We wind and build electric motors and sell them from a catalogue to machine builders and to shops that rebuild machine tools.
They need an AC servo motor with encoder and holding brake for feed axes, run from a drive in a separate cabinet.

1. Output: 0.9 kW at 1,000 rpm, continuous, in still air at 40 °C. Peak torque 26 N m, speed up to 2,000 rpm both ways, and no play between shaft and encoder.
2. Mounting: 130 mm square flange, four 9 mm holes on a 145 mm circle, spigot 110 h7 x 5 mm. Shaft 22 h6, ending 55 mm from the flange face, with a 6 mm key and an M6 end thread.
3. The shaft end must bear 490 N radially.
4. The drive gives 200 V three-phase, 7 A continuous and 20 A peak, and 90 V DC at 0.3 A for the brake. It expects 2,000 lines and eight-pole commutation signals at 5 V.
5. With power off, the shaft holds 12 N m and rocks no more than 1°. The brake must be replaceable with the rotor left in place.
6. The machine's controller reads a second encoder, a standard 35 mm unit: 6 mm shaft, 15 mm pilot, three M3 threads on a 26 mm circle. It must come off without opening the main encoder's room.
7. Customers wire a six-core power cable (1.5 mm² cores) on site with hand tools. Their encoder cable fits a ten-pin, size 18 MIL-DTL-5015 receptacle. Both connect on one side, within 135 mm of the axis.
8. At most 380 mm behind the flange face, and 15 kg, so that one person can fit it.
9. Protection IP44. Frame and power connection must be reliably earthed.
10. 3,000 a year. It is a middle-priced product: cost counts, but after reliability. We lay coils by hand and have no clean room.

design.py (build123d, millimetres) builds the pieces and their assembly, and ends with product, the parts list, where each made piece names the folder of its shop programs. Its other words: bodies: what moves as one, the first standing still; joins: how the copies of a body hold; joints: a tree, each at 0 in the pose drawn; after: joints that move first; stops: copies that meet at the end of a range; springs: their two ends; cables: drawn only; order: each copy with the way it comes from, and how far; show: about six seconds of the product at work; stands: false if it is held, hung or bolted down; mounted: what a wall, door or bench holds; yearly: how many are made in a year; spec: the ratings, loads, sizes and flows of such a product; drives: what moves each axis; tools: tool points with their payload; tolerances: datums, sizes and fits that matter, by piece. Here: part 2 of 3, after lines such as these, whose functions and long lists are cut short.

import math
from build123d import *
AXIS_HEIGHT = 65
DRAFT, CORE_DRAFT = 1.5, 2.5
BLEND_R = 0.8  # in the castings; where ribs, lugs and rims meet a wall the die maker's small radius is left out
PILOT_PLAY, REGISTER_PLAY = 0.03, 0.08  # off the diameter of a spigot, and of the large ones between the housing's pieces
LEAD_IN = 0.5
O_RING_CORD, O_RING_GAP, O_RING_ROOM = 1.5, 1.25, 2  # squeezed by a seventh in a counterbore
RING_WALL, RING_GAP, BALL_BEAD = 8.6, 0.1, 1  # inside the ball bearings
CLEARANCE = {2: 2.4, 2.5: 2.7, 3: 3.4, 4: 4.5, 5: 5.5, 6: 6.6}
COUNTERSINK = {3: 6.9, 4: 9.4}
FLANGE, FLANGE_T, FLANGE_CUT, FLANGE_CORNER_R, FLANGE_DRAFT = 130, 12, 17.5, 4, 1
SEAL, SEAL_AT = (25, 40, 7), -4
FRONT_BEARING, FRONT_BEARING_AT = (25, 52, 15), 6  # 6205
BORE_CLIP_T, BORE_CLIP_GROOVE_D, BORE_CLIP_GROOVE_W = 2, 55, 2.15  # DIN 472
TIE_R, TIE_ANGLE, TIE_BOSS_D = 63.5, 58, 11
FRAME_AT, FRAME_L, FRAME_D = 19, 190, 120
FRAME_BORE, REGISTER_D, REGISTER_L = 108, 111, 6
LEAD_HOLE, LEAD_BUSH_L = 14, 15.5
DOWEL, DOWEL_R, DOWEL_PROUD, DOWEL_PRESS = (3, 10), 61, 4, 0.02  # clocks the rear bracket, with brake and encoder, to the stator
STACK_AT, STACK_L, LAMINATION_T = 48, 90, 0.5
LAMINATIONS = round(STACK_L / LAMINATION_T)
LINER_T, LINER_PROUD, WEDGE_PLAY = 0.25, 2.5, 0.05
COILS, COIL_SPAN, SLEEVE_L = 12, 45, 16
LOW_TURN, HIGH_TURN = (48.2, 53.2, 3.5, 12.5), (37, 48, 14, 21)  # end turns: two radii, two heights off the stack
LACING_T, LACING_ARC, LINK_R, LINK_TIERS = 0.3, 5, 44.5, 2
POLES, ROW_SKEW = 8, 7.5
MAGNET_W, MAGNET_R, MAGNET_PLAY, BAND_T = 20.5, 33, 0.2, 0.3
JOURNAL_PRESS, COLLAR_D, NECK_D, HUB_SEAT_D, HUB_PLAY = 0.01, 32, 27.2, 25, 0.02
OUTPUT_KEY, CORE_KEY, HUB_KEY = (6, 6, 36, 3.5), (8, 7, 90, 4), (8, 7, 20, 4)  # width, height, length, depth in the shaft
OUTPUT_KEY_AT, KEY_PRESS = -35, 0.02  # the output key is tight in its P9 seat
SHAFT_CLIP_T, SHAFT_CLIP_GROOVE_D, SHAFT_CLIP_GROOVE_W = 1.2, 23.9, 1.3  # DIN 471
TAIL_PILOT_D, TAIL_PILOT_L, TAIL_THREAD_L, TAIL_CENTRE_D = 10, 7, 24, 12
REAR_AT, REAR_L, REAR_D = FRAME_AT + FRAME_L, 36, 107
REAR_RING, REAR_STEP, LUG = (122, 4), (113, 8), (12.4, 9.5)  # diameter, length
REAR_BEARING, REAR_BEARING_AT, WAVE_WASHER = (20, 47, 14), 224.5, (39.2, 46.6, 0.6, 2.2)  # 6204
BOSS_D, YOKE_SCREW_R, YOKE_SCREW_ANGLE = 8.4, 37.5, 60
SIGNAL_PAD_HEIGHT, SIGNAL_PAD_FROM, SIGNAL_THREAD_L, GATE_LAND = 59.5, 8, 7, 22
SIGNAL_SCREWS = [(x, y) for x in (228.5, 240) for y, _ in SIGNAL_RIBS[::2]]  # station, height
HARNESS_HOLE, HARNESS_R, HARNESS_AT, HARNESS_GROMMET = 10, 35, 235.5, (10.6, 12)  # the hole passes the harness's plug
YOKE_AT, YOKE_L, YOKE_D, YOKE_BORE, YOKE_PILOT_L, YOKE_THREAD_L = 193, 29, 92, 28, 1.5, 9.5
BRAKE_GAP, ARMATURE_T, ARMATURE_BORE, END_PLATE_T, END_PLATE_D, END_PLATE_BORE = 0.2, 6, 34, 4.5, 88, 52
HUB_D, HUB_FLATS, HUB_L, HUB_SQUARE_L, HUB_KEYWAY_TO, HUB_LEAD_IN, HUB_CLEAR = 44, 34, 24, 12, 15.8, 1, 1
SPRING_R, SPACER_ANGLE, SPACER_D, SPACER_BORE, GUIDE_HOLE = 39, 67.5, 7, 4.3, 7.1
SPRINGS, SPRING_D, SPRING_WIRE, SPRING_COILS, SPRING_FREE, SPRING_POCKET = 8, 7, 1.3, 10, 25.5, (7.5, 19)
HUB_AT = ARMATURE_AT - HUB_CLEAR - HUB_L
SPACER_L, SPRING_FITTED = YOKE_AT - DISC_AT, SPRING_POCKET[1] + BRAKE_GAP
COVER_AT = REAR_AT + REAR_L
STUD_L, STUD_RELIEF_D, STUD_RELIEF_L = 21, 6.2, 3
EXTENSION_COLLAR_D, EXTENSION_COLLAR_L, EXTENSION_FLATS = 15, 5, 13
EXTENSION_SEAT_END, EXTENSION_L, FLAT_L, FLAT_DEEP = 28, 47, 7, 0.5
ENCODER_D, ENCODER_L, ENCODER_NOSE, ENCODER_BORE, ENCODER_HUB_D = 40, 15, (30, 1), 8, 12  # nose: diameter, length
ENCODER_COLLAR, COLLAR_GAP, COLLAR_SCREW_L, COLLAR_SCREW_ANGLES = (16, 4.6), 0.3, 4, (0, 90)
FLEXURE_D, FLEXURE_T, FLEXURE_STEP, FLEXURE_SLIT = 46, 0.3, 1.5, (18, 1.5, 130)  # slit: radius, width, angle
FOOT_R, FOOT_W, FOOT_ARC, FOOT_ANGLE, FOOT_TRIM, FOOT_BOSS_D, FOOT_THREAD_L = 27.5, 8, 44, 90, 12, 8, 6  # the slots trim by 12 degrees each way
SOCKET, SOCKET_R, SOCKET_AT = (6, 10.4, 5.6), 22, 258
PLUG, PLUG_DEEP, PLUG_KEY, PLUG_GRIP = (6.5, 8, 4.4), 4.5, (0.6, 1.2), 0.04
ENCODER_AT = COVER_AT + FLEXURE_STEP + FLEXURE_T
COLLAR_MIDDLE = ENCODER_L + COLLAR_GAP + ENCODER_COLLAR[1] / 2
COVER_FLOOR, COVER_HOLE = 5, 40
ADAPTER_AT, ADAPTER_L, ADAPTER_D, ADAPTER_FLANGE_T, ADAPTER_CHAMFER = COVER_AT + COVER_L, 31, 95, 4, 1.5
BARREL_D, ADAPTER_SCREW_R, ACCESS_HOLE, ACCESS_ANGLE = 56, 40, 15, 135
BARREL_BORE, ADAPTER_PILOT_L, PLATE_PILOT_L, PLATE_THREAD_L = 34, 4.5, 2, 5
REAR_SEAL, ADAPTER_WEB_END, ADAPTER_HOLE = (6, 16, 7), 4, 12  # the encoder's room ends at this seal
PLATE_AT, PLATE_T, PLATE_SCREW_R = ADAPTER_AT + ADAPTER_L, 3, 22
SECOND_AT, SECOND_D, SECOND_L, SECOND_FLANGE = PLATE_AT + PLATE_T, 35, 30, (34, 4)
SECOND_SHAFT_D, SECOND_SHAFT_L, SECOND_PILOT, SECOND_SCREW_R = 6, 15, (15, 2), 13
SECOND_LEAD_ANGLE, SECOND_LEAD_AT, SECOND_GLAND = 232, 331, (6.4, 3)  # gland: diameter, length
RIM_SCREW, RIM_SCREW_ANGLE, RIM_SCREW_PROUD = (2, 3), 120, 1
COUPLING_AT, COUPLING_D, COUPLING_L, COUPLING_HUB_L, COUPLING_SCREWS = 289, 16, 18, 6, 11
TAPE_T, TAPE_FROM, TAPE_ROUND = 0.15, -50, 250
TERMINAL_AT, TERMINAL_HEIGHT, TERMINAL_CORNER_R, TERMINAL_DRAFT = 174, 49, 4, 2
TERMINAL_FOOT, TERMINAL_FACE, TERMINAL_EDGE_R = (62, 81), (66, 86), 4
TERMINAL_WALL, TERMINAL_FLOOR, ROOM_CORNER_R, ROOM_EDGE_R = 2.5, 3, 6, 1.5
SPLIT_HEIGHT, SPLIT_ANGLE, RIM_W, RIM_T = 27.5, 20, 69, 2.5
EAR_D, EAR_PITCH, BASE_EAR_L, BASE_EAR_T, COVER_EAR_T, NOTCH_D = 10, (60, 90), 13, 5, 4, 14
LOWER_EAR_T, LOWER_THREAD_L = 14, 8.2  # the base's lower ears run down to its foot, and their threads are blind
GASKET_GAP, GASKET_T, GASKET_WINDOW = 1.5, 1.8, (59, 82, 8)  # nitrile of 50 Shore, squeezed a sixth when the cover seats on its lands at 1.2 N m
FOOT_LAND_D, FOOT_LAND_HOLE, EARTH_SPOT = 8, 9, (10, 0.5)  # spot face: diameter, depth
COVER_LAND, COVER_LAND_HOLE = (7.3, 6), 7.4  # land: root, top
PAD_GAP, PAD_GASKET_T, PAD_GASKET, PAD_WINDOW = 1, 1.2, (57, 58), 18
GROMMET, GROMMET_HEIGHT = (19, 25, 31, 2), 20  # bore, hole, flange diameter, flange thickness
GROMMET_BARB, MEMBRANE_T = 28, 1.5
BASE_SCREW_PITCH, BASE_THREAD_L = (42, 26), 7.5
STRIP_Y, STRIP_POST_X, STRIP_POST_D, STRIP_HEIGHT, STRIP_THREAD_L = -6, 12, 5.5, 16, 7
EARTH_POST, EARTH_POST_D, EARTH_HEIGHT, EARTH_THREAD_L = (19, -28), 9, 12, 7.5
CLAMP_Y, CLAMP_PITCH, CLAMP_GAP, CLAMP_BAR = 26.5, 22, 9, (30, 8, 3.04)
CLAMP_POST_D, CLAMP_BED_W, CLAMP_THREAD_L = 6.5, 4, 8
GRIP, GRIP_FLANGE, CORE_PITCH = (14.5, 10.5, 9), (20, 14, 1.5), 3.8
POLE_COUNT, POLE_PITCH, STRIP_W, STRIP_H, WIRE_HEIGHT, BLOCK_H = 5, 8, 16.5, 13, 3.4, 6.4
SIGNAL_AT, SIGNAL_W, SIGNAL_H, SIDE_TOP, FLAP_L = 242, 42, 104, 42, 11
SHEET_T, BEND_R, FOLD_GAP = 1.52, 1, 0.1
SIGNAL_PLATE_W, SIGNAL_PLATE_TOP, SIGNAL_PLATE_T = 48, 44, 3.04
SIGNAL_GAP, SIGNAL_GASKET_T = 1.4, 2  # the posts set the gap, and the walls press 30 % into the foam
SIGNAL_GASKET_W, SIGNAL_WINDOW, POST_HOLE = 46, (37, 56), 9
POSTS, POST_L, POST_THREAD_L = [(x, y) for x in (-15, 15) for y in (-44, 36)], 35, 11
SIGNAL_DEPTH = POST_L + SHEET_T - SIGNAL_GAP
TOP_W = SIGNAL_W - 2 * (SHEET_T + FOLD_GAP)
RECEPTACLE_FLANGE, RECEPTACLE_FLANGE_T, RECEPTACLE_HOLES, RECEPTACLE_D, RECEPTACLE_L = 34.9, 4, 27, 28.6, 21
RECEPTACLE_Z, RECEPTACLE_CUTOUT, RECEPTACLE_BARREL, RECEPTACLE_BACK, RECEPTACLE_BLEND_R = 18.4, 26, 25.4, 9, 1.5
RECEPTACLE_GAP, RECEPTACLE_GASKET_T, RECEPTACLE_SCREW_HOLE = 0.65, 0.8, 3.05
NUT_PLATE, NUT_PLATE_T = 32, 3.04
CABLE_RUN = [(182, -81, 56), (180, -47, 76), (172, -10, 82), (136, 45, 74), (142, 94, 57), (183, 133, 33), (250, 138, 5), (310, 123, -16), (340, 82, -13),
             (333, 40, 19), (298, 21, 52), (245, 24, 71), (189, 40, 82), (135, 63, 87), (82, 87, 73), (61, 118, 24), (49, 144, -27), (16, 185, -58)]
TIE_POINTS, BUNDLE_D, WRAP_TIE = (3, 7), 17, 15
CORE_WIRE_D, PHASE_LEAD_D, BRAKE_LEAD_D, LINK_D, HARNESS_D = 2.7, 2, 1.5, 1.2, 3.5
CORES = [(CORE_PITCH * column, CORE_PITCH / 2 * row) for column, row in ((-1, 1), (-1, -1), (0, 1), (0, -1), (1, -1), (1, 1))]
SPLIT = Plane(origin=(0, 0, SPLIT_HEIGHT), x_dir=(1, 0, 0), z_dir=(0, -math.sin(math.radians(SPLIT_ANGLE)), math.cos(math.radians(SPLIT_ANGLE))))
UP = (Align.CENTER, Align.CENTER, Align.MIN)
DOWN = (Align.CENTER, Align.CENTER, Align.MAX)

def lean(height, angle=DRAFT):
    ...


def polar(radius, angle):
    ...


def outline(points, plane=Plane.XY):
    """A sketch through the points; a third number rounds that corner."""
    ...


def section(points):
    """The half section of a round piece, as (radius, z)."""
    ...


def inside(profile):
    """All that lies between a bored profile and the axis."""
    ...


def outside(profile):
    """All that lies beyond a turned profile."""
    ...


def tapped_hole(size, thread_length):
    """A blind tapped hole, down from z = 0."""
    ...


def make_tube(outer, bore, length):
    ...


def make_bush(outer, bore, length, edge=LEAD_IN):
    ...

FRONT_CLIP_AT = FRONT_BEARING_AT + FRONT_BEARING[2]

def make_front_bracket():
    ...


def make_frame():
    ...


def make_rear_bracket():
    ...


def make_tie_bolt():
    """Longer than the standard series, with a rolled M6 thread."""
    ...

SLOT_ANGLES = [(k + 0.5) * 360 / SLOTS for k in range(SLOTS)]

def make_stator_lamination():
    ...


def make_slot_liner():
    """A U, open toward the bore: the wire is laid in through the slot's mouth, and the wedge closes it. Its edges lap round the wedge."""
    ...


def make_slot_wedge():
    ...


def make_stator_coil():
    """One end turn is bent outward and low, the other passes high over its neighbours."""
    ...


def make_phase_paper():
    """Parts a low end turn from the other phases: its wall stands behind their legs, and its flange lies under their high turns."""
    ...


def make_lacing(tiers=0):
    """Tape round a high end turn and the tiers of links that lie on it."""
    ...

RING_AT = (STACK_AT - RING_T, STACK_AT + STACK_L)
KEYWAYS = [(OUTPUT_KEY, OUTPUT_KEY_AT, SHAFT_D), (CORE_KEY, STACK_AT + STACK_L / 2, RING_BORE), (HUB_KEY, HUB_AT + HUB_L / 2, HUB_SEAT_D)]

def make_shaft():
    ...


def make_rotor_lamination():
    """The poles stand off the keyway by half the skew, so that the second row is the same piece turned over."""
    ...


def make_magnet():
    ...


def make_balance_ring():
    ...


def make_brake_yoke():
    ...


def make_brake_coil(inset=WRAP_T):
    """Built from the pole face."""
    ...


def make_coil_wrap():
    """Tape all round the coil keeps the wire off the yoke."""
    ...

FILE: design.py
def make_brake_hub():
    flat, rim, root = HUB_FLATS / 2, HUB_D / 2, HUB_L - HUB_SQUARE_L
    with BuildPart() as hub:
        add(make_bush(HUB_D, HUB_SEAT_D, HUB_L))
        revolve(outside([(rim, HUB_L - HUB_LEAD_IN), (rim - HUB_LEAD_IN, HUB_L)]), Axis.Z, mode=Mode.SUBTRACT)
        for angle in range(45, 360, 90):  # the flats, each with its lead-in
            cut = [(flat - HUB_LEAD_IN, HUB_L), (flat, HUB_L - HUB_LEAD_IN), (flat, root), (HUB_D, root), (HUB_D, HUB_L)]
            extrude(outline(cut, Plane.XZ.rotated((0, 0, angle))), rim, both=True, mode=Mode.SUBTRACT)
        Box(HUB_KEYWAY_TO, HUB_KEY[0], HUB_L, align=(Align.MIN, Align.CENTER, Align.MIN), mode=Mode.SUBTRACT)
    return hub.part


def make_brake_spacer():
    return make_tube(SPACER_D, SPACER_BORE, SPACER_L)


def make_brake_spring():
    return make_tube(SPRING_D, SPRING_D - 2 * SPRING_WIRE, SPRING_FITTED)


# ---------------------------------------------------------------- Built-in encoder

def extension_profiles():
    """The stud and the spindle, each from its tip to the collar's rim."""
    pilot, collar, spindle = (TAIL_PILOT_D - 0.02) / 2, EXTENSION_COLLAR_D / 2, (SECOND_SHAFT_D - 0.02) / 2
    pilot_l, seat = TAIL_PILOT_L - 1, (ENCODER_BORE - 0.02) / 2
    stud = [(3.1, -STUD_L), (4, 0.9 - STUD_L), (4, -pilot_l), (pilot - LEAD_IN, -pilot_l), (pilot, LEAD_IN - pilot_l), (pilot, 0),
            (collar - LEAD_IN, 0), (collar, LEAD_IN)]
    rear = [(spindle - LEAD_IN, EXTENSION_L), (spindle, EXTENSION_L - LEAD_IN), (spindle, EXTENSION_SEAT_END),
            (seat, EXTENSION_SEAT_END - 1), (seat, EXTENSION_COLLAR_L), (collar - LEAD_IN, EXTENSION_COLLAR_L), (collar, EXTENSION_COLLAR_L - LEAD_IN)]
    return stud, rear


def make_shaft_extension():
    stud, rear = extension_profiles()
    with BuildPart() as extension:
        revolve(inside(stud + rear[::-1]), Axis.Z)
        revolve(outside([(STUD_RELIEF_D / 2, 1 - TAIL_PILOT_L - STUD_RELIEF_L), (STUD_RELIEF_D / 2, 1 - TAIL_PILOT_L)]), Axis.Z, mode=Mode.SUBTRACT)
        with PolarLocations(EXTENSION_FLATS / 2, 2, 90):  # for the spanner
            Box(3, EXTENSION_COLLAR_D, EXTENSION_COLLAR_L, align=(Align.MIN, Align.CENTER, Align.MIN), mode=Mode.SUBTRACT)
        with Locations((0, SECOND_SHAFT_D / 2 - FLAT_DEEP, EXTENSION_L)):  # for the coupling's set screw
            Box(SECOND_SHAFT_D, 2, FLAT_L, align=(Align.CENTER, Align.MIN, Align.MAX), mode=Mode.SUBTRACT)
    return extension.part


def make_encoder_body():
    """Disc, mask, lamp and board are set by the encoder's maker and stay shut inside."""
    with BuildPart() as body:
        with Locations((0, 0, ENCODER_NOSE[1])):
            Cylinder(ENCODER_D / 2, ENCODER_L - ENCODER_NOSE[1], align=UP)
        chamfer(body.edges().filter_by(GeomType.CIRCLE), LEAD_IN)
        Cylinder(ENCODER_NOSE[0] / 2, ENCODER_NOSE[1], align=UP)
        Hole((ENCODER_HUB_D + 0.05) / 2)
        with Locations((-SOCKET_R, 0, SOCKET_AT - ENCODER_AT)):
            Box(*SOCKET, align=(Align.MIN, Align.CENTER, Align.CENTER), mode=Mode.SUBTRACT)
    return body.part


def make_encoder_hub():
    """Turns on its seat until the two set screws in its collar are tightened."""
    with BuildPart() as hub:
        Cylinder(ENCODER_HUB_D / 2, COLLAR_MIDDLE, align=UP)
        with Locations((0, 0, COLLAR_MIDDLE)):
            Cylinder(ENCODER_COLLAR[0] / 2, ENCODER_COLLAR[1])
        Hole(ENCODER_BORE / 2)
        with Locations(*[Location((0, 0, COLLAR_MIDDLE), (0, 0, angle)) * Rot(0, 90, 0) for angle in COLLAR_SCREW_ANGLES]):
            Cylinder(3 / 2, ENCODER_COLLAR[0], align=UP, mode=Mode.SUBTRACT)  # M3
    return hub.part


def make_encoder_flexure():
    """Stiff in twist; its two straps yield to the shaft's run-out and growth, and its feet are slotted."""
    rim, toe, top = FLEXURE_D / 2, FOOT_R + FOOT_W / 2, FLEXURE_STEP + FLEXURE_T
    slit_r, slit_w, slit_arc = FLEXURE_SLIT
    foot = [(rim - FLEXURE_T, top), (rim, top), (rim, FLEXURE_T), (toe, FLEXURE_T), (toe, 0), (rim - FLEXURE_T, 0)]
    with BuildPart() as flexure:
        with Locations((0, 0, FLEXURE_STEP)):
            add(make_tube(FLEXURE_D, ENCODER_COLLAR[0], FLEXURE_T))
        for angle in (0, 180):
            revolve(outline(foot, Plane.XZ.rotated((0, 0, angle - FOOT_ARC / 2))), Axis.Z, FOOT_ARC)
        with BuildSketch():
            with PolarLocations(0, 2):
                SlotArc(CenterArc((0, 0), slit_r, -slit_arc / 2, slit_arc, mode=Mode.PRIVATE), slit_w)
                SlotArc(CenterArc((0, 0), FOOT_R, -FOOT_TRIM, 2 * FOOT_TRIM, mode=Mode.PRIVATE), CLEARANCE[3])
        extrude(amount=top, mode=Mode.SUBTRACT)
    return flexure.part


def make_harness_plug(grip=PLUG_GRIP):
    """Built from the socket's mouth, which looks to +x; a rib on one side is its key."""
    length, width, height = PLUG
    with BuildPart() as plug:
        with Locations((-PLUG_DEEP, 0)):
            Box(length, width + grip, height + grip, align=(Align.MIN, Align.CENTER, Align.CENTER))
            Box(length, width / 2 + PLUG_KEY[0], PLUG_KEY[1], align=(Align.MIN, Align.MIN, Align.CENTER))
    return plug.part


def make_encoder_socket():
    with BuildPart() as socket:
        Box(*SOCKET, align=(Align.MAX, Align.CENTER, Align.CENTER))
        add(make_harness_plug(0), mode=Mode.SUBTRACT)
    return socket.part


# ---------------------------------------------------------------- Adapter and second encoder

COUPLING_TURN = ACCESS_ANGLE - 90
ADAPTER_PILOT_R, PLATE_PILOT_R = (COVER_HOLE - PILOT_PLAY) / 2, (BARREL_BORE - PILOT_PLAY) / 2
ADAPTER_FRONT = [(ADAPTER_PILOT_R - LEAD_IN, -ADAPTER_PILOT_L), (ADAPTER_PILOT_R, LEAD_IN - ADAPTER_PILOT_L), (ADAPTER_PILOT_R, 0),
                 (ADAPTER_D / 2 - 0.3, 0), (ADAPTER_D / 2, 0.3)]
ADAPTER_BACK = [(BARREL_D / 2 - 0.3, ADAPTER_L), (BARREL_D / 2, ADAPTER_L - 0.3), (BARREL_D / 2, ADAPTER_FLANGE_T),
                (ADAPTER_D / 2 - ADAPTER_CHAMFER, ADAPTER_FLANGE_T), (ADAPTER_D / 2, ADAPTER_FLANGE_T - ADAPTER_CHAMFER)]
ADAPTER_BORE = [(BARREL_BORE / 2 + LEAD_IN, ADAPTER_L), (BARREL_BORE / 2, ADAPTER_L - LEAD_IN), (BARREL_BORE / 2, ADAPTER_WEB_END)]
REAR_SEAL_SEAT = [(REAR_SEAL[1] / 2 + LEAD_IN, -ADAPTER_PILOT_L), (REAR_SEAL[1] / 2, LEAD_IN - ADAPTER_PILOT_L), (REAR_SEAL[1] / 2, REAR_SEAL[2] - ADAPTER_PILOT_L),
                  (ADAPTER_HOLE / 2, REAR_SEAL[2] - ADAPTER_PILOT_L), (ADAPTER_HOLE / 2, ADAPTER_WEB_END)]


def make_adapter():
    with BuildPart() as adapter:
        revolve(inside(ADAPTER_FRONT + ADAPTER_BACK[::-1]), Axis.Z)
        revolve(inside(ADAPTER_BORE), Axis.Z, mode=Mode.SUBTRACT)
        revolve(inside(REAR_SEAL_SEAT), Axis.Z, mode=Mode.SUBTRACT)
        with PolarLocations(ADAPTER_SCREW_R, 4):
            Hole(CLEARANCE[3] / 2)
        with Locations((0, 0, ADAPTER_L)):
            with PolarLocations(PLATE_SCREW_R, 4):
                add(tapped_hole(2, PLATE_THREAD_L), mode=Mode.SUBTRACT)
        with Locations(Location((0, 0, COUPLING_AT - ADAPTER_AT), (-90, 0, 0))):  # the way to the coupling's screws
            Cylinder(ACCESS_HOLE / 2, BARREL_D, align=UP, mode=Mode.SUBTRACT)
    return adapter.part


PLATE_FRONT = [(PLATE_PILOT_R - LEAD_IN, -PLATE_PILOT_L), (PLATE_PILOT_R, LEAD_IN - PLATE_PILOT_L), (PLATE_PILOT_R, 0), (BARREL_D / 2 - 0.3, 0), (BARREL_D / 2, 0.3)]
PLATE_BACK = [(BARREL_D / 2 - LEAD_IN, PLATE_T), (BARREL_D / 2, PLATE_T - LEAD_IN)]


def make_encoder_plate():
    with BuildPart() as plate:
        revolve(inside(PLATE_FRONT + PLATE_BACK[::-1]), Axis.Z)
        Hole(SECOND_PILOT[0] / 2)
        with PolarLocations(PLATE_SCREW_R, 4):
            Hole(CLEARANCE[2] / 2)
        with Locations(Location((0, 0, -PLATE_PILOT_L), (180, 0, 0))):  # the encoder is screwed on from inside
            with PolarLocations(SECOND_SCREW_R, 3):
                CounterSinkHole(CLEARANCE[3] / 2, COUNTERSINK[3] / 2, counter_sink_angle=90)
    return plate.part


def make_second_flange():
    with BuildPart() as flange:
        Cylinder(SECOND_FLANGE[0] / 2, SECOND_FLANGE[1], align=UP)
        Cylinder(SECOND_D / 2 - 1, SECOND_L - 2, align=UP)
        Cylinder((SECOND_PILOT[0] - PILOT_PLAY) / 2, SECOND_PILOT[1], align=DOWN)
        Hole((SECOND_SHAFT_D + 0.05) / 2, 15)
        with PolarLocations(SECOND_SCREW_R, 3):
            Cylinder(3 / 2, 7, align=UP, mode=Mode.SUBTRACT)  # M3
        with Locations((0, 0, SECOND_FLANGE[1] / 2)):
            with PolarLocations(SECOND_FLANGE[0] / 2, 1, RIM_SCREW_ANGLE - COUPLING_TURN):
                Cylinder(RIM_SCREW[0] / 2, 2 * (RIM_SCREW[1] - RIM_SCREW_PROUD), rotation=(0, 90, 0), mode=Mode.SUBTRACT)
    return flange.part


def make_second_can():
    with BuildPart() as can:
        with Locations((0, 0, SECOND_FLANGE[1])):
            Cylinder(SECOND_D / 2, SECOND_L - SECOND_FLANGE[1], align=UP)
        fillet(can.edges().sort_by(Axis.Z)[-1], 1.5)
        with Locations(Location((0, 0, SECOND_LEAD_AT - SECOND_AT), (0, 90, 0))):
            Cylinder(SECOND_GLAND[0] / 2, SECOND_D, align=UP, mode=Mode.SUBTRACT)
        Cylinder(SECOND_D / 2 - 1, SECOND_L - 2, align=UP, mode=Mode.SUBTRACT)
    return can.part


def make_second_shaft():
    with BuildPart() as shaft:
        with Locations((0, 0, -SECOND_SHAFT_L)):
            Cylinder(SECOND_SHAFT_D / 2, SECOND_SHAFT_L + 15, align=UP)
        with Locations((0, SECOND_SHAFT_D / 2 - FLAT_DEEP, -SECOND_SHAFT_L)):
            Box(SECOND_SHAFT_D, 2, FLAT_L, align=(Align.CENTER, Align.MIN, Align.MIN), mode=Mode.SUBTRACT)
    return shaft.part


def make_coupling():
    """A bellows between two hubs, each with a set screw."""
    waist = COUPLING_L - 2 * COUPLING_HUB_L
    with BuildPart() as coupling:
        Cylinder(COUPLING_D / 2, COUPLING_L)
        for k in (-1, 0, 1):
            revolve(outside([(COUPLING_D / 2 - 2.5, k * waist / 3 - 0.5), (COUPLING_D / 2 - 2.5, k * waist / 3 + 0.5)]), Axis.Z, mode=Mode.SUBTRACT)
        Hole(SECOND_SHAFT_D / 2)
        with Locations(*[Location((0, 0, side * COUPLING_SCREWS / 2), (-90, 0, 0)) for side in (-1, 1)]):
            Cylinder(3 / 2, COUPLING_D, align=UP, mode=Mode.SUBTRACT)  # M3
    return coupling.part


def make_tape():
    with BuildPart() as tape:
        with BuildSketch(Plane.XZ):
            with Locations((BARREL_D / 2, 0)):
                Rectangle(TAPE_T, ADAPTER_L - ADAPTER_FLANGE_T - 1, align=Align.MIN)
        revolve(axis=Axis.Z, revolution_arc=TAPE_ROUND)
    return tape.part


# ---------------------------------------------------------------- Terminal box

BASE_FACE, COVER_FACE = SPLIT.offset(-GASKET_GAP / 2), SPLIT.offset(GASKET_GAP / 2)
GROMMET_PLANE = Plane(origin=(0, TERMINAL_FOOT[1] / 2 + lean(GROMMET_HEIGHT, TERMINAL_DRAFT), GROMMET_HEIGHT), x_dir=(1, 0, 0),
                      z_dir=(0, 1, -lean(1, TERMINAL_DRAFT)))
EARS = [(x * EAR_PITCH[0] / 2, y * EAR_PITCH[1] / 2) for x in (-1, 1) for y in (-1, 1)]
LOWER_EARS, UPPER_EARS = EARS[::2], EARS[1::2]
BASE_SCREWS = [(x * BASE_SCREW_PITCH[0] / 2, y * BASE_SCREW_PITCH[1] / 2) for x in (-1, 1) for y in (-1, 1)]
STRIP_POSTS = [(side * STRIP_POST_X, STRIP_Y) for side in (-1, 1)]
CLAMP_POSTS, CLAMP_HEIGHT = [(side * CLAMP_PITCH / 2, CLAMP_Y) for side in (-1, 1)], GROMMET_HEIGHT + CLAMP_GAP / 2
GRIP_Y = CLAMP_Y - CLAMP_BAR[1] / 2 - GRIP_FLANGE[2]


def under_rim(depth):
    """The base's slanted joint face, moved down along its die's pull."""
    return Plane(BASE_FACE.origin - Vector(0, 0, depth / BASE_FACE.z_dir.Z), BASE_FACE.x_dir, BASE_FACE.z_dir)


def rim_outline(inset=0):
    """Narrow along the sides; at top and bottom a bar runs straight from ear to ear."""
    with BuildSketch() as rim:
        Rectangle(RIM_W - 2 * inset, EAR_PITCH[1])
        with GridLocations(1, EAR_PITCH[1], 1, 2):
            SlotCenterToCenter(EAR_PITCH[0], EAR_D - 2 * inset)
        fillet(rim.vertices().filter_by(lambda corner: abs(corner.X) > EAR_PITCH[0] / 2 + 1), EAR_D / 2 + inset)
    return rim.sketch


def base_rim():
    with BuildPart() as rim:
        for depth in (0, RIM_T):
            with BuildSketch(under_rim(depth)):
                add(rim_outline(lean(depth, CORE_DRAFT)))
        loft(ruled=True)
    return rim.part


def base_ear(ear, thickness):
    """A boss under the rim, a little inside its edge, that runs into the base's corner."""
    width, middle = RIM_W - EAR_PITCH[0], ear[1] - math.copysign((BASE_EAR_L - EAR_D) / 2, ear[1])
    with BuildPart() as boss:
        for depth in (RIM_T / 2, thickness):
            inset = lean(depth + RIM_T, CORE_DRAFT)
            with BuildSketch(under_rim(depth)):
                with Locations((ear[0], middle)):
                    SlotOverall(BASE_EAR_L - 2 * inset, width - 2 * inset, rotation=90)
        loft(ruled=True)
    return boss.part


def base_room(wall, floor, corner_r):
    """The inside of the base, from its floor."""
    with BuildPart() as room:
        with BuildSketch(Plane.XY.offset(floor)):
            RectangleRounded(*[side - 2 * (wall - lean(floor, TERMINAL_DRAFT)) for side in TERMINAL_FOOT], corner_r)
        extrude(amount=TERMINAL_HEIGHT, taper=-TERMINAL_DRAFT)
        fillet(room.faces().sort_by(Axis.Z)[0].edges(), ROOM_EDGE_R)
    return room.part


def terminal_base_casting():
    with BuildPart() as casting:
        with BuildSketch():
            RectangleRounded(*TERMINAL_FOOT, TERMINAL_CORNER_R)
        extrude(amount=TERMINAL_HEIGHT, taper=-TERMINAL_DRAFT)
        split(bisect_by=BASE_FACE, keep=Keep.BOTTOM)
        add(base_rim())
        add([base_ear(ear, thickness) for ears, thickness in ((UPPER_EARS, BASE_EAR_T), (LOWER_EARS, LOWER_EAR_T)) for ear in ears])
        split(bisect_by=Plane.XY, keep=Keep.TOP)
        add(base_room(TERMINAL_WALL, TERMINAL_FLOOR, ROOM_CORNER_R), mode=Mode.SUBTRACT)
        for spots, diameter, top in ((STRIP_POSTS, STRIP_POST_D, STRIP_HEIGHT), ([EARTH_POST], EARTH_POST_D, EARTH_HEIGHT + EARTH_SPOT[1]),
                                     (CLAMP_POSTS, CLAMP_POST_D, CLAMP_HEIGHT)):
            with BuildSketch(Plane.XY.offset(top)):
                with Locations(*spots):
                    Circle(diameter / 2)
            extrude(amount=TERMINAL_FLOOR - top, taper=-CORE_DRAFT)
        fillet(casting.edges().filter_by_position(Axis.Z, TERMINAL_FLOOR - 0.1, TERMINAL_FLOOR + 0.1).filter_by(lambda edge: edge.is_closed), BLEND_R)
        with BuildSketch(Plane.XY.offset(TERMINAL_FLOOR)):  # the cord clamp's bed, with a round crest
            with Locations((0, CLAMP_Y)):
                Rectangle(CLAMP_PITCH + 2, CLAMP_BED_W + 1)
        bed = extrude(amount=CLAMP_HEIGHT - CLAMP_GAP - TERMINAL_FLOOR, taper=CORE_DRAFT, mode=Mode.PRIVATE)
        add(bed.fillet(1, bed.edges().filter_by(Axis.X).group_by(Axis.Z)[-1]))
        with BuildSketch():  # lands that stand on the frame
            with Locations(*BASE_SCREWS):
                Circle(FOOT_LAND_D / 2)
        extrude(amount=-PAD_GAP, taper=2 * CORE_DRAFT)
        with Locations(BASE_FACE):  # lands that carry the cover
            with Locations(*EARS):
                Cone(COVER_LAND[0] / 2, COVER_LAND[1] / 2, GASKET_GAP, align=UP)
        with BuildSketch():  # cored for the leads
            Circle(LEAD_HOLE / 2)
        extrude(amount=TERMINAL_FLOOR, taper=-2 * CORE_DRAFT, mode=Mode.SUBTRACT)
    return casting.part


def make_terminal_base():
    with BuildPart() as base:
        add(terminal_base_casting())
        with Locations(COVER_FACE):
            with Locations(*UPPER_EARS):
                Hole(4 / 2, GASKET_GAP + BASE_EAR_T + 1)  # M4
            with Locations(*LOWER_EARS):
                add(tapped_hole(4, LOWER_THREAD_L), mode=Mode.SUBTRACT)
        with Locations(GROMMET_PLANE):
            Hole(GROMMET[1] / 2, 2 * TERMINAL_WALL)
        with Locations(*BASE_SCREWS):
            Hole(CLEARANCE[4] / 2, TERMINAL_FLOOR + 1)
        with Locations(*[(*screw, TERMINAL_FLOOR - EARTH_SPOT[1]) for screw in BASE_SCREWS], (*EARTH_POST, EARTH_HEIGHT)):  # bare spot faces
            Cylinder(EARTH_SPOT[0] / 2, TERMINAL_FLOOR, align=UP, mode=Mode.SUBTRACT)
        with Locations(*[(*post, STRIP_HEIGHT) for post in STRIP_POSTS]):
            add(tapped_hole(2.5, STRIP_THREAD_L), mode=Mode.SUBTRACT)
        with Locations((*EARTH_POST, EARTH_HEIGHT)):
            add(tapped_hole(4, EARTH_THREAD_L), mode=Mode.SUBTRACT)
        with Locations(*[(*post, CLAMP_HEIGHT) for post in CLAMP_POSTS]):
            add(tapped_hole(3, CLAMP_THREAD_L), mode=Mode.SUBTRACT)
    return base.part


def cover_wedge(inset, edge_r):
    """The cover is built on its joint face, and its die opens square to that. Its front lies parallel to the frame; the short top wall follows the die's pull."""
    pad = Plane(Location(COVER_FACE).inverse())
    width, height = [side + 2 * (lean(TERMINAL_HEIGHT) - inset) for side in TERMINAL_FACE]
    top_wall = Plane(pad.from_local_coords((0, TERMINAL_FACE[1] / 2, TERMINAL_HEIGHT)), x_dir=(1, 0, 0), z_dir=(0, *polar(1, 2 * CORE_DRAFT)))
    notch_r = NOTCH_D / 2 + inset
    with BuildPart() as wedge:
        with BuildSketch(pad):
            with Locations((0, -height / 2)):
                Rectangle(width, 2 * height, align=(Align.CENTER, Align.MIN))
        extrude(amount=TERMINAL_HEIGHT - inset, taper=DRAFT)
        split(bisect_by=top_wall.offset(-inset), keep=Keep.BOTTOM)
        fillet(wedge.edges(), edge_r)
        split(bisect_by=Plane.XY, keep=Keep.TOP)
        with Locations(*[(*ear, 0 if inset else COVER_EAR_T) for ear in EARS]):  # the corners are notched for the screws' heads
            Cone(notch_r, notch_r + lean(TERMINAL_HEIGHT, TERMINAL_DRAFT), TERMINAL_HEIGHT, align=UP, mode=Mode.SUBTRACT)
    return wedge.part


def terminal_cover_casting():
    with BuildPart() as casting:
        add(cover_wedge(0, TERMINAL_EDGE_R))
        extrude(rim_outline(), RIM_T, taper=CORE_DRAFT)
        with BuildSketch():
            with Locations(*EARS):
                Circle(EAR_D / 2)
        extrude(amount=COVER_EAR_T, taper=CORE_DRAFT)
        add(cover_wedge(TERMINAL_WALL, ROOM_EDGE_R), mode=Mode.SUBTRACT)
    return casting.part


def make_terminal_cover():
    with BuildPart() as cover:
        add(terminal_cover_casting())
        with Locations(*EARS):
            Hole(CLEARANCE[4] / 2, COVER_EAR_T + 1)
    return cover.part


def make_terminal_gasket():
    with BuildPart() as gasket:
        with BuildSketch():
            add(rim_outline())
            with Locations(*EARS):
                Circle(COVER_LAND_HOLE / 2, mode=Mode.SUBTRACT)
            RectangleRounded(*GASKET_WINDOW, mode=Mode.SUBTRACT)
        extrude(amount=GASKET_T)
    return gasket.part


def make_pad_gasket():
    with BuildPart() as gasket:
        with BuildSketch():
            RectangleRounded(*PAD_GASKET, 3)
            Circle(PAD_WINDOW / 2, mode=Mode.SUBTRACT)
            with Locations(*BASE_SCREWS):
                Circle(FOOT_LAND_HOLE / 2, mode=Mode.SUBTRACT)
        extrude(amount=PAD_GASKET_T)
    return gasket.part


def make_cord_grip():
    """Its flange lies behind bar and posts, and takes the cable's pull to them."""
    with BuildPart() as grip:
        for width, height, length in (GRIP_FLANGE, (*GRIP[:2], GRIP_FLANGE[2] + GRIP[2])):
            with BuildSketch():
                RectangleRounded(width, height, 1.5)
            extrude(amount=length)
        with Locations(*CORES):
            Hole(CORE_WIRE_D / 2)
    return grip.part


def clamp_bar_profile():
    with BuildSketch() as profile:
        SlotOverall(*CLAMP_BAR[:2])
        with GridLocations(CLAMP_PITCH, 1, 2, 1):
            Circle(CLEARANCE[3] / 2, mode=Mode.SUBTRACT)
    return profile.sketch


def make_clamp_bar():
    with BuildPart() as bar:
        extrude(clamp_bar_profile(), CLAMP_BAR[2])
    return bar.part


# ---------------------------------------------------------------- Signal box

PLATE_SCREWS = [(x - SIGNAL_AT, y) for x, y in SIGNAL_SCREWS]
RECEPTACLE_PLANE = Plane(origin=(0, SIGNAL_H / 2, RECEPTACLE_Z), x_dir=(1, 0, 0), z_dir=(0, 1, 0))
BEND_OUT = BEND_R + SHEET_T
TOP_L, LAP, LAP_NOTCH = SIGNAL_DEPTH - SHEET_T, FLAP_L + SIDE_TOP - SIGNAL_H / 2, BEND_R + FOLD_GAP


def backing(width):
    """The outline behind the box: a tongue closes the narrower top."""
    half = [(width / 2, -SIGNAL_H / 2 - 1, 2), (width / 2, SIGNAL_PLATE_TOP, 1.2), (TOP_W / 2, SIGNAL_PLATE_TOP, 1.2), (TOP_W / 2, SIGNAL_H / 2, 1.2)]
    return half + [(-x, y, r) for x, y, r in half[::-1]]


def signal_plate_profile():
    with BuildSketch() as profile:
        add(outline(backing(SIGNAL_PLATE_W)))
        with Locations(*PLATE_SCREWS):
            Circle(CLEARANCE[4] / 2, mode=Mode.SUBTRACT)
        with Locations((HARNESS_AT - SIGNAL_AT, 0)):
            Circle(HARNESS_GROMMET[0] / 2, mode=Mode.SUBTRACT)
    return profile.sketch


def make_signal_plate():
    with BuildPart() as plate:
        extrude(signal_plate_profile(), SIGNAL_PLATE_T, dir=(0, 0, 1))
        with Locations(*[Location((*post, 0), (180, 0, 0)) for post in POSTS]):  # the posts are screwed on from behind
            CounterSinkHole(CLEARANCE[4] / 2, COUNTERSINK[4] / 2, counter_sink_angle=90)
    return plate.part


def make_signal_gasket():
    with BuildPart() as gasket:
        with BuildSketch():
            add(outline(backing(SIGNAL_GASKET_W)))
            RectangleRounded(*SIGNAL_WINDOW, 3, mode=Mode.SUBTRACT)
            with Locations(*POSTS):
                Circle(POST_HOLE / 2, mode=Mode.SUBTRACT)
        extrude(amount=SIGNAL_GASKET_T)
    return gasket.part


def channel(width, depth, plane):
    """The section of sheet folded to a U, its outer back on the plane's x axis."""
    outer, inner = width / 2, width / 2 - SHEET_T
    return outline([(-outer, depth), (-outer, 0, BEND_OUT), (outer, 0, BEND_OUT), (outer, depth),
                    (inner, depth), (inner, SHEET_T, BEND_R), (-inner, SHEET_T, BEND_R), (-inner, depth)], plane)


def make_signal_box():
    """A channel with its face on z = 0. Top and bottom are TIG-welded in along all their seams, and the beads are dressed flush."""
    with BuildPart() as box:
        extrude(channel(SIGNAL_W, SIGNAL_DEPTH, Plane.XZ.offset(SIGNAL_H / 2)), SIGNAL_H / 2 + SIDE_TOP, dir=(0, 1, 0))
        Box(SIGNAL_W - 2 * BEND_OUT, SIGNAL_H, SHEET_T, align=UP)
        with Locations(*POSTS):
            Hole(CLEARANCE[4] / 2, SHEET_T)
    return box.part


def make_signal_top():
    """Its outer face lies on z = 0, and its edge at y = 0 meets the box's face. Its flaps lap inside the side walls."""
    with BuildPart() as top:
        extrude(channel(TOP_W, FLAP_L, Plane.XZ), TOP_L, dir=(0, 1, 0))
        with Locations((0, 0, FLAP_L)):  # notched for the box's bends
            Box(SIGNAL_W, LAP_NOTCH, LAP, align=(Align.CENTER, Align.MIN, Align.MAX), mode=Mode.SUBTRACT)
        with Locations((0, RECEPTACLE_Z - SHEET_T)):
            Hole(RECEPTACLE_CUTOUT / 2, SHEET_T)
            with GridLocations(RECEPTACLE_HOLES, RECEPTACLE_HOLES, 2, 2):
                Hole(CLEARANCE[2.5] / 2, SHEET_T)
    return top.part


def signal_bottom_profile():
    return outline([(-TOP_W / 2, 0, BEND_R), (TOP_W / 2, 0, BEND_R), (TOP_W / 2, TOP_L), (-TOP_W / 2, TOP_L)])


def make_signal_bottom():
    with BuildPart() as bottom:
        extrude(signal_bottom_profile(), SHEET_T, dir=(0, 0, 1))
    return bottom.part


def nut_plate_profile():
    with BuildSketch() as profile:
        RectangleRounded(NUT_PLATE, NUT_PLATE, 2)
        Circle(RECEPTACLE_CUTOUT / 2, mode=Mode.SUBTRACT)
    return profile.sketch


def make_nut_plate():
    """Takes the receptacle's screws: the sheet is too thin to tap, and its corners leave no room for a spanner."""
    with BuildPart() as plate:
        extrude(nut_plate_profile(), NUT_PLATE_T)
        with GridLocations(RECEPTACLE_HOLES, RECEPTACLE_HOLES, 2, 2):
            Hole(2.5 / 2)  # M2.5
    return plate.part


def receptacle_flange():
    with BuildSketch() as flange:
        RectangleRounded(RECEPTACLE_FLANGE, RECEPTACLE_FLANGE, 3.5)
        with GridLocations(RECEPTACLE_HOLES, RECEPTACLE_HOLES, 2, 2):
            Circle(RECEPTACLE_SCREW_HOLE / 2, mode=Mode.SUBTRACT)
    return flange.sketch

def make_receptacle_gasket():
    with BuildPart() as gasket:
        extrude(receptacle_flange(), RECEPTACLE_GASKET_T)
        Hole(RECEPTACLE_CUTOUT / 2)
    return gasket.part


def make_receptacle():
    r, pitch = RECEPTACLE_D / 2, 25.4 / 18
    crests = [p for k in range(10) for p in ((r - 0.75, RECEPTACLE_L - 1 - k * pitch), (r, RECEPTACLE_L - 1 - (k + 0.5) * pitch))]
    root = [(r - 0.75, RECEPTACLE_L - 1 - 10 * pitch), (r - 0.75, RECEPTACLE_FLANGE_T, RECEPTACLE_BLEND_R), (r + 1, RECEPTACLE_FLANGE_T), (r + 1, 0)]
    with BuildPart() as receptacle:
        extrude(receptacle_flange(), RECEPTACLE_FLANGE_T)
        revolve(inside([(r - 1, RECEPTACLE_L), *crests, *root]), Axis.Z)
        Cylinder(RECEPTACLE_BARREL / 2, RECEPTACLE_BACK, align=DOWN)
        with Locations((0, 0, RECEPTACLE_FLANGE_T + 1)):
            Cylinder(r - 2.2, RECEPTACLE_L, align=UP, mode=Mode.SUBTRACT)
            with Locations((0, 0), *[polar(7.5, 40 * k) for k in range(9)]):  # ten pins and the key
                Cylinder(0.8, 8, align=UP)
            with Locations((0, r - 2.5)):
                Box(1.8, 1.6, RECEPTACLE_L - RECEPTACLE_FLANGE_T - 4, align=UP)
    return receptacle.part


# ---------------------------------------------------------------- Standard parts

def make_cap_screw(size, length):
    head, key = {3: (5.5, 2.5), 4: (7, 3)}[size]
    with BuildPart() as screw:
        Cylinder(head / 2, size, align=UP)
        chamfer(screw.edges().sort_by(Axis.Z)[-1], size / 12)
        Cylinder(size / 2, length, align=DOWN)
        with BuildSketch(Plane.XY.offset(size)):
            RegularPolygon(key / 2, 6, major_radius=False)
        extrude(amount=-0.55 * size, mode=Mode.SUBTRACT)
    return screw.part


def make_countersunk_screw(size, length):
    with BuildPart() as screw:
        Cone(size / 2, 1.12 * size, 0.62 * size, align=DOWN)
        Cylinder(size / 2, length, align=DOWN)
        with BuildSketch():
            RegularPolygon({3: 2, 4: 2.5}[size] / 2, 6, major_radius=False)
        extrude(amount=-0.44 * size, mode=Mode.SUBTRACT)
    return screw.part


def make_pan_screw(size, length):
    head, height = {2: (4, 1.6), 2.5: (5, 2.1), 3: (5.6, 2.4), 4: (8, 3.1)}[size]
    with BuildPart() as screw:
        Cylinder(head / 2, height, align=UP)
        fillet(screw.edges().sort_by(Axis.Z)[-1], 0.55 * height)
        Cylinder(size / 2, length, align=DOWN)
        with Locations((0, 0, height)):
            with PolarLocations(0, 2, angular_range=180):
                Box(0.55 * head, 0.12 * head, 0.6 * height, align=DOWN, mode=Mode.SUBTRACT)
    return screw.part


def hexagon(flats, height):
    with BuildPart() as prism:
        with BuildSketch():
            RegularPolygon(flats / 2, 6, major_radius=False)
        extrude(amount=height)
        revolve(inside([(flats / 2, 0), (0.58 * flats, 0.06 * flats), (0.58 * flats, height - 0.06 * flats), (flats / 2 - 0.01, height)]), Axis.Z, mode=Mode.INTERSECT)
    return prism.part


def make_hexagon_screw(length):
    with BuildPart() as screw:
        add(hexagon(7, 2.8))
        Cylinder(4 / 2, length, align=DOWN)
        with Locations((0, 0, 2.8)):  # the indented head
            Cone(2.3, 2.8, 0.4, align=DOWN, mode=Mode.SUBTRACT)
    return screw.part


def make_dowel():
    with BuildPart() as dowel:
        Cylinder(DOWEL[0] / 2, DOWEL[1], align=UP)
        chamfer(dowel.edges().filter_by(GeomType.CIRCLE), 0.3)
    return dowel.part


def make_post():
    with BuildPart() as post:
        add(hexagon(7, POST_L))
        with Locations((0, 0, 0), (0, 0, POST_L)):
            Hole(4 / 2, POST_THREAD_L)
    return post.part


def make_set_screw(size, length):
    with BuildPart() as screw:
        Cylinder(size / 2, length, align=DOWN)
        chamfer(screw.edges().sort_by(Axis.Z)[0], size / 10)
        with BuildSketch():
            RegularPolygon(size / 4, 6, major_radius=False)
        extrude(amount=-0.39 * length, mode=Mode.SUBTRACT)
    return screw.part


def make_spring_washer(bore, outer, thickness):
    with BuildPart() as washer:
        add(make_tube(outer, bore, thickness))
        with Locations(Location((outer / 2, 0, thickness / 2), (30, 0, 0))):
            Box(outer / 2, 0.3, 4 * thickness, mode=Mode.SUBTRACT)
    return washer.part


def make_serrated_washer(bore, outer, thickness):
    with BuildPart() as washer:
        add(make_tube(outer, bore, thickness))
        with PolarLocations(outer / 2, 14):
            Box((outer - bore) / 2, 0.3, 4 * thickness, mode=Mode.SUBTRACT)
    return washer.part


def make_inner_ring(bore, outer, width):
    with BuildPart() as ring:
        add(make_bush(bore + RING_WALL, bore, width, 0.6))
        with Locations((0, 0, width / 2)):
            Torus((bore + RING_WALL) / 2, BALL_BEAD + RING_GAP, mode=Mode.SUBTRACT)
    return ring.part


def make_outer_ring(bore, outer, width):
    with BuildPart() as ring:
        add(make_bush(outer, bore + RING_WALL + 2 * RING_GAP, width, 0.6))
        with Locations((0, 0, width / 2)):
            Torus((bore + RING_WALL) / 2, BALL_BEAD)
    return ring.part


def make_o_ring(bore):
    with BuildPart() as ring:
        Torus((bore + O_RING_CORD) / 2, O_RING_CORD / 2)
    return ring.part


def make_shaft_seal(bore, outer, w):
    """Its open side, which faces what is kept out, looks to +z."""
    r, room = bore / 2, (outer - bore) / 2
    case = [(0.93, 0), (1, 0.1), (1, 0.9), (0.93, 1), (0.76, 1), (0.72, 0.95), (0.72, 0.28)]
    lip = [(0.3, 0.28), (0.25, 0.42), (0.3, 0.56), (0.3, 0.76), (0.36, 0.8), (0.36, 0.88), (0.3, 0.95), (0.23, 0.95), (0, 0.72), (0.205, 0.28), (0.22, 0)]
    with BuildPart() as seal:
        revolve(section([(r + a * room, b * w) for a, b in case] + [(r + a * w, b * w) for a, b in lip]), Axis.Z)
    return seal.part


def make_wave_washer():
    bore, outer, thickness, height = WAVE_WASHER
    wave = (height - thickness) / 2
    rims = [Edge.make_spline([(*polar(d / 2, a), wave + wave * math.cos(math.radians(3 * a))) for a in range(0, 360, 10)], periodic=True) for d in (bore, outer)]
    with BuildPart() as washer:
        extrude(Face.make_surface_from_curves(*rims), amount=thickness, dir=(0, 0, 1))
    return washer.part


def make_bore_circlip():
    outer, band, lug, gap, eye = BORE_CLIP_GROOVE_D / 2, 4.7, 6.7, 7.6, 2.5
    with BuildPart() as ring:
        with BuildSketch():
            Circle(outer)
            with Locations((0, -0.2 * band)):
                Circle(outer - 0.8 * band, mode=Mode.SUBTRACT)
            with Locations(*[(side * (gap / 2 + eye), lug - outer - eye + 0.8) for side in (-1, 1)]):
                Circle(eye + 0.3)
                Circle(eye / 2, mode=Mode.SUBTRACT)
            Rectangle(gap, 2 * outer, align=(Align.CENTER, Align.MAX), mode=Mode.SUBTRACT)
        extrude(amount=BORE_CLIP_T)
    return ring.part


def make_shaft_circlip():
    inner, band, lug, gap, eye = SHAFT_CLIP_GROOVE_D / 2, 3, 4.4, 4.2, 2
    with BuildPart() as ring:
        with BuildSketch():
            with Locations((0, 0.2 * band)):
                Circle(inner + 0.8 * band)
            Rectangle(gap + 4 * eye, inner + lug, align=(Align.CENTER, Align.MAX))
            Circle(inner + lug, mode=Mode.INTERSECT)
            Circle(inner, mode=Mode.SUBTRACT)
            Rectangle(gap, 2 * inner, align=(Align.CENTER, Align.MAX), mode=Mode.SUBTRACT)
            with Locations(*[(side * (gap / 2 + eye), -inner - lug + eye + 0.6) for side in (-1, 1)]):
                Circle(eye / 2, mode=Mode.SUBTRACT)
        extrude(amount=SHAFT_CLIP_T)
    return ring.part


def make_key(width, height, length, depth, tight=0):
    with BuildPart() as key:
        with BuildSketch():
            SlotOverall(length, width + tight)
        extrude(amount=height)
        chamfer(key.faces().sort_by(Axis.Z)[0].edges() + key.faces().sort_by(Axis.Z)[-1].edges(), 0.3)
    return key.part


def make_grommet():
    bore, hole, outer, lip = GROMMET
    with BuildPart() as grommet:
        revolve(section([(bore / 2, lip, 1), (outer / 2, lip, 1.5), (outer / 2, 0), (hole / 2, 0), (hole / 2, -TERMINAL_WALL), (GROMMET_BARB / 2, -TERMINAL_WALL),
                         (hole / 2 - 0.5, -TERMINAL_WALL - lip - 1), (bore / 2, -TERMINAL_WALL - lip - 1, 1)]), Axis.Z)
        with BuildSketch(Plane.XY.offset(-TERMINAL_WALL)):  # its membrane, pierced by the cores
            Circle(hole / 2 - 1)
            with Locations(*CORES):
                Circle(CORE_WIRE_D / 2, mode=Mode.SUBTRACT)
        extrude(amount=MEMBRANE_T)
    return grommet.part


def make_lead_bush():
    """Lines the hole that the leads pass, from its flange at z = 0 down to the barbs that snap out behind the wall."""
    r, bore, length = LEAD_HOLE / 2, LEAD_HOLE / 2 - 1, LEAD_BUSH_L
    with BuildPart() as bush:
        revolve(section([(bore, 1, 0.5), (r + 1, 1), (r + 1, 0), (r, 0), (r, -length), (r + 0.4, -length), (r - 0.4, -length - 1.5), (bore, -length - 1.5, 0.3)]), Axis.Z)
        with PolarLocations(r, 4, 45):
            Box(4, 1, length + 2, align=DOWN, mode=Mode.SUBTRACT)
    return bush.part


def make_harness_grommet():
    """Slit along one side, so that it goes round the finished harness; the hole squeezes the slit shut."""
    r, bore, length = HARNESS_GROMMET[0] / 2, HARNESS_D / 2, HARNESS_GROMMET[1]
    with BuildPart() as grommet:
        revolve(section([(bore, 1, 0.5), (r + 1, 1), (r + 1, 0), (r, 0), (r, 1.5 - length), (r - 0.8, -length), (bore, -length, 0.3)]), Axis.Z)
        Box(2 * r, 0.1, 3 * length, align=(Align.MIN, Align.CENTER, Align.CENTER), mode=Mode.SUBTRACT)
    return grommet.part


def make_strip_housing():
    with BuildPart() as housing:
        Box(POLE_COUNT * POLE_PITCH - 3, 5.1, 2.5, align=UP)
        with GridLocations(POLE_PITCH, 1, POLE_COUNT, 1):
            Box(POLE_PITCH - 1, STRIP_W, BLOCK_H, align=UP)
        with GridLocations(POLE_PITCH, 8.4, POLE_COUNT, 2):
            Cylinder(3.05, STRIP_H, align=UP)
            with Locations((0, 0, WIRE_HEIGHT)):
                Cylinder(2.05, STRIP_H, align=UP, mode=Mode.SUBTRACT)
        with GridLocations(POLE_PITCH, 1, POLE_COUNT - 1, 1):
            Hole(2.7 / 2)
        with GridLocations(POLE_PITCH, 1, POLE_COUNT, 1):
            with Locations(Location((0, 0, WIRE_HEIGHT), (90, 0, 0))):
                Cylinder(2.23, STRIP_W, mode=Mode.SUBTRACT)
    return housing.part


def make_strip_clamp():
    """One pole's brass tube with its two screws."""
    with BuildPart() as clamp:
        with Locations(Location((0, 0, WIRE_HEIGHT), (90, 0, 0))):
            Cylinder(2.2, STRIP_W - 3)
            Cylinder(1.4, STRIP_W, mode=Mode.SUBTRACT)
        with GridLocations(1, 8.4, 1, 2):
            with Locations((0, 0, WIRE_HEIGHT + 1.5)):
                Cylinder(1.25, 4, align=UP)
            with Locations((0, 0, STRIP_H - 3)):
                Cylinder(2, 1.8, align=DOWN)
                Box(5, 0.8, 1.6, mode=Mode.SUBTRACT)
    return clamp.part


def make_ring_terminal():
    with BuildPart() as terminal:
        with BuildSketch():
            Circle(8.5 / 2)
            Rectangle(7.6, 3.4, align=(Align.MIN, Align.CENTER))
            Circle(4.3 / 2, mode=Mode.SUBTRACT)
        extrude(amount=0.8)
        with BuildSketch(Plane.YZ.offset(7)):
            with Locations((0, 2.1)):
                Circle(2.1)
                Circle(1.4, mode=Mode.SUBTRACT)
        extrude(amount=5)
    return terminal.part


def make_cable_tie(bundle):
    with BuildPart() as tie:
        Cylinder(bundle / 2 + 1.2, 3.6)
        Hole(bundle / 2)
        with Locations((bundle / 2 + 2.4, 0)):
            Box(4.6, 6.4, 6.2)
    return tie.part


# ---------------------------------------------------------------- Places

MOTOR = Location(Plane.YZ.shift_origin((0, 0, AXIS_HEIGHT)))
OVER = Rot(180, 0, 0)
TERMINAL = Location(Plane(origin=(TERMINAL_AT, -FLANGE / 2 - PAD_GAP, AXIS_HEIGHT), x_dir=(1, 0, 0), z_dir=(0, -1, 0)))
SIGNAL = Location(Plane(origin=(SIGNAL_AT, -SIGNAL_PAD_HEIGHT, AXIS_HEIGHT), x_dir=(1, 0, 0), z_dir=(0, -1, 0)))
SIGNAL_FACE = SIGNAL_PLATE_T + POST_L + SHEET_T
SIGNAL_BOX = SIGNAL * Location((0, 0, SIGNAL_FACE), (0, 180, 0))
BOX_TOP = SIGNAL_BOX * Location(RECEPTACLE_PLANE)
RECEPTACLE = BOX_TOP * Pos(0, 0, RECEPTACLE_GAP)
TERMINAL_COVER = TERMINAL * Location(COVER_FACE)
EAR_TOP = TERMINAL_COVER * Pos(0, 0, COVER_EAR_T)
EARTH = TERMINAL * Location((*EARTH_POST, EARTH_HEIGHT), (0, 0, 90))
POLES_X = [(k - (POLE_COUNT - 1) / 2) * POLE_PITCH for k in range(POLE_COUNT)]


def at(station, angle=0, radius=0):
    return MOTOR * Rot(0, 0, angle) * Pos(radius, 0, station)


def ring_of(count, station, angle, radius):
    return [at(station, angle + k * 360 / count, radius) for k in range(count)]


def sunk(size):
    """How far a countersunk head lies under the face."""
    return (COUNTERSINK[size] - 2.24 * size) / 2


def coil_place(k):
    """Every other coil is turned over; its high end turn lies at +z."""
    return at(STACK_AT + STACK_L / 2, k * 360 / COILS) * Rot(180 * (k % 2), 0, 0)


def key_seat(key, middle, diameter):
    return at(middle, 90, diameter / 2 - key[3]) * Rot(0, 90, 0)


def draped(run):
    """Each point of a loose cable, with its way from the point before to the one after."""
    points = [Vector(x, y, z + AXIS_HEIGHT) for x, y, z in run]
    return [(p, (points[min(k + 1, len(points) - 1)] - points[max(k - 1, 0)]).normalized()) for k, p in enumerate(points)]


def tie_place(point, way):
    return Location(Plane(point, x_dir=way.cross(Vector(0, 0, 1)).cross(way), z_dir=way))


WRAP_MOUTH, WRAP_END = draped(CABLE_RUN)[:2]
WRAP_RUN = [WRAP_MOUTH, (WRAP_MOUTH[0] + WRAP_MOUTH[1] * WRAP_TIE, WRAP_MOUTH[1]), WRAP_END]


if __name__ == "__main__":
    stator_lamination, rotor_lamination, magnet = make_stator_lamination(), make_rotor_lamination(), make_magnet()
    liner, wedge, coil, balance_ring = make_slot_liner(), make_slot_wedge(), make_stator_coil(), make_balance_ring()
    shaft_circlip, frame_o_ring, spacer, spring = make_shaft_circlip(), make_o_ring(REGISTER_D), make_brake_spacer(), make_brake_spring()
    tie_bolt, yoke_screw, spacer_screw = make_tie_bolt(), make_cap_screw(4, 30), make_cap_screw(4, 25)
    adapter_screw, base_screw, lid_screw = make_cap_screw(3, 10), make_cap_screw(4, 10), make_cap_screw(4, 12)
    cover_screw, second_screw, box_screw = make_countersunk_screw(4, 35), make_countersunk_screw(3, 10), make_hexagon_screw(10)
    foot_screw, plate_screw, strip_screw = make_pan_screw(3, 6), make_pan_screw(2, 6), make_pan_screw(2.5, 12)
    pad_screw, receptacle_screw, clamp_screw, post_screw = make_pan_screw(4, 8), make_pan_screw(2.5, 10), make_pan_screw(3, 10), make_countersunk_screw(4, 10)
    set_screw, collar_screw, post, clamp = make_set_screw(3, 5), make_set_screw(3, COLLAR_SCREW_L), make_post(), make_strip_clamp()
    paper, front_lacing, rear_lacing = make_phase_paper(), make_lacing(), make_lacing(LINK_TIERS)
    sleeve, receptacle_holes = make_tube(2 * (LOW_TURN[1] + LINER_T), 2 * LOW_TURN[1], SLEEVE_L), GridLocations(RECEPTACLE_HOLES, RECEPTACLE_HOLES, 2, 2)
    lock_m6, lock_m4, lock_m3 = [make_spring_washer(*s) for s in ((6.1, 9.9, 1.6), (4.1, 7.6, 0.9), (3.1, 6.2, 0.8))]
    serrated_m4, washer_m4, washer_m3, cable_tie = make_serrated_washer(4.3, 8, 0.5), make_tube(10, 4.5, 0.8), make_tube(7, 3.2, 0.5), make_cable_tie(BUNDLE_D)
    small_washer, row = make_tube(8, 4.3, 0.5), LAMINATIONS // 2
    assembly = Compound(children=[
        at(0) * make_front_bracket(),  # Front bracket-1
        at(FRAME_AT) * make_frame(),  # Frame-1
        at(REAR_AT) * make_rear_bracket(),  # Rear bracket-1
        at(REAR_AT + DOWEL_PROUD - DOWEL[1], 0, DOWEL_R) * make_dowel(),  # Dowel-1
        *[at(x) * frame_o_ring for x in (FRAME_AT + O_RING_ROOM / 2, REAR_AT - O_RING_ROOM / 2)],  # Frame O-ring
        *[p * lock_m6 for p in ring_of(4, REAR_AT + LUG[1], TIE_ANGLE, TIE_R)],  # Lock washer M6
        *[p * tie_bolt for p in ring_of(4, REAR_AT + LUG[1] + 1.6, TIE_ANGLE, TIE_R)],  # Tie bolt
        *[at(STACK_AT + k * LAMINATION_T) * stator_lamination for k in range(LAMINATIONS)],  # Stator lamination
        *[at(STACK_AT - LINER_PROUD, a) * liner for a in SLOT_ANGLES],  # Slot liner
        *[at(STACK_AT - LINER_PROUD, a) * wedge for a in SLOT_ANGLES],  # Slot wedge
        *[coil_place(k) * coil for k in range(COILS)],  # Stator coil
        *[coil_place(k) * OVER * Pos(0, 0, STACK_L / 2) * paper for k in range(COILS)],  # Phase paper
        *[coil_place(k) * Pos(0, 0, STACK_L / 2) * front_lacing for k in range(1, COILS, 2)],  # Front lacing
        *[coil_place(k) * Pos(0, 0, STACK_L / 2) * rear_lacing for k in range(0, COILS, 2)],  # Rear lacing
        *[at(x) * sleeve for x in (STACK_AT - SLEEVE_L, STACK_AT + STACK_L)],  # End turn sleeve
        at(0) * make_shaft(),  # Shaft-1
        key_seat(*KEYWAYS[0]) * make_key(*OUTPUT_KEY, KEY_PRESS),  # Output key-1
        key_seat(*KEYWAYS[1]) * make_key(*CORE_KEY),  # Core key-1
        key_seat(*KEYWAYS[2]) * make_key(*HUB_KEY),  # Hub key-1
        *[at(x) * balance_ring for x in RING_AT],  # Balance ring
        *[at(STACK_AT + k * LAMINATION_T) * rotor_lamination for k in range(row)],  # Rotor lamination
        *[at(STACK_AT + (k + 1) * LAMINATION_T) * Rot(0, 180, 0) * rotor_lamination for k in range(row, LAMINATIONS)],  # Rotor lamination
        *[p * magnet for p in ring_of(POLES, STACK_AT, ROW_SKEW / 2, 0) + ring_of(POLES, STACK_AT + STACK_L / 2, -ROW_SKEW / 2, 0)],  # Magnet
        at(STACK_AT) * make_tube(2 * (MAGNET_R + BAND_T), 2 * MAGNET_R, STACK_L),  # Magnet band-1
        at(FRONT_BEARING_AT) * make_outer_ring(*FRONT_BEARING),  # Front bearing outer-1
        at(FRONT_BEARING_AT) * make_inner_ring(*FRONT_BEARING),  # Front bearing inner-1
        at(FRONT_CLIP_AT) * make_bore_circlip(),  # Bore circlip-1
        *[at(x) * shaft_circlip for x in (FRONT_BEARING_AT - SHAFT_CLIP_T, HUB_AT + HUB_L)],  # Shaft circlip
        at(SEAL_AT + SEAL[2]) * OVER * make_shaft_seal(*SEAL),  # Shaft seal-1
        at(REAR_BEARING_AT) * make_outer_ring(*REAR_BEARING),  # Rear bearing outer-1
        at(REAR_BEARING_AT) * make_inner_ring(*REAR_BEARING),  # Rear bearing inner-1
        at(REAR_BEARING_AT + REAR_BEARING[2]) * make_wave_washer(),  # Wave washer-1
        at(YOKE_AT) * make_brake_yoke(),  # Brake yoke-1
        at(YOKE_AT) * make_brake_coil(),  # Brake coil-1
        at(YOKE_AT) * make_coil_wrap(),  # Coil wrap-1
        *[p * yoke_screw for p in ring_of(4, COVER_AT, YOKE_SCREW_ANGLE, YOKE_SCREW_R)],  # Yoke screw
        *[p * spring for p in ring_of(SPRINGS, YOKE_AT - BRAKE_GAP, 0, SPRING_R)],  # Brake spring
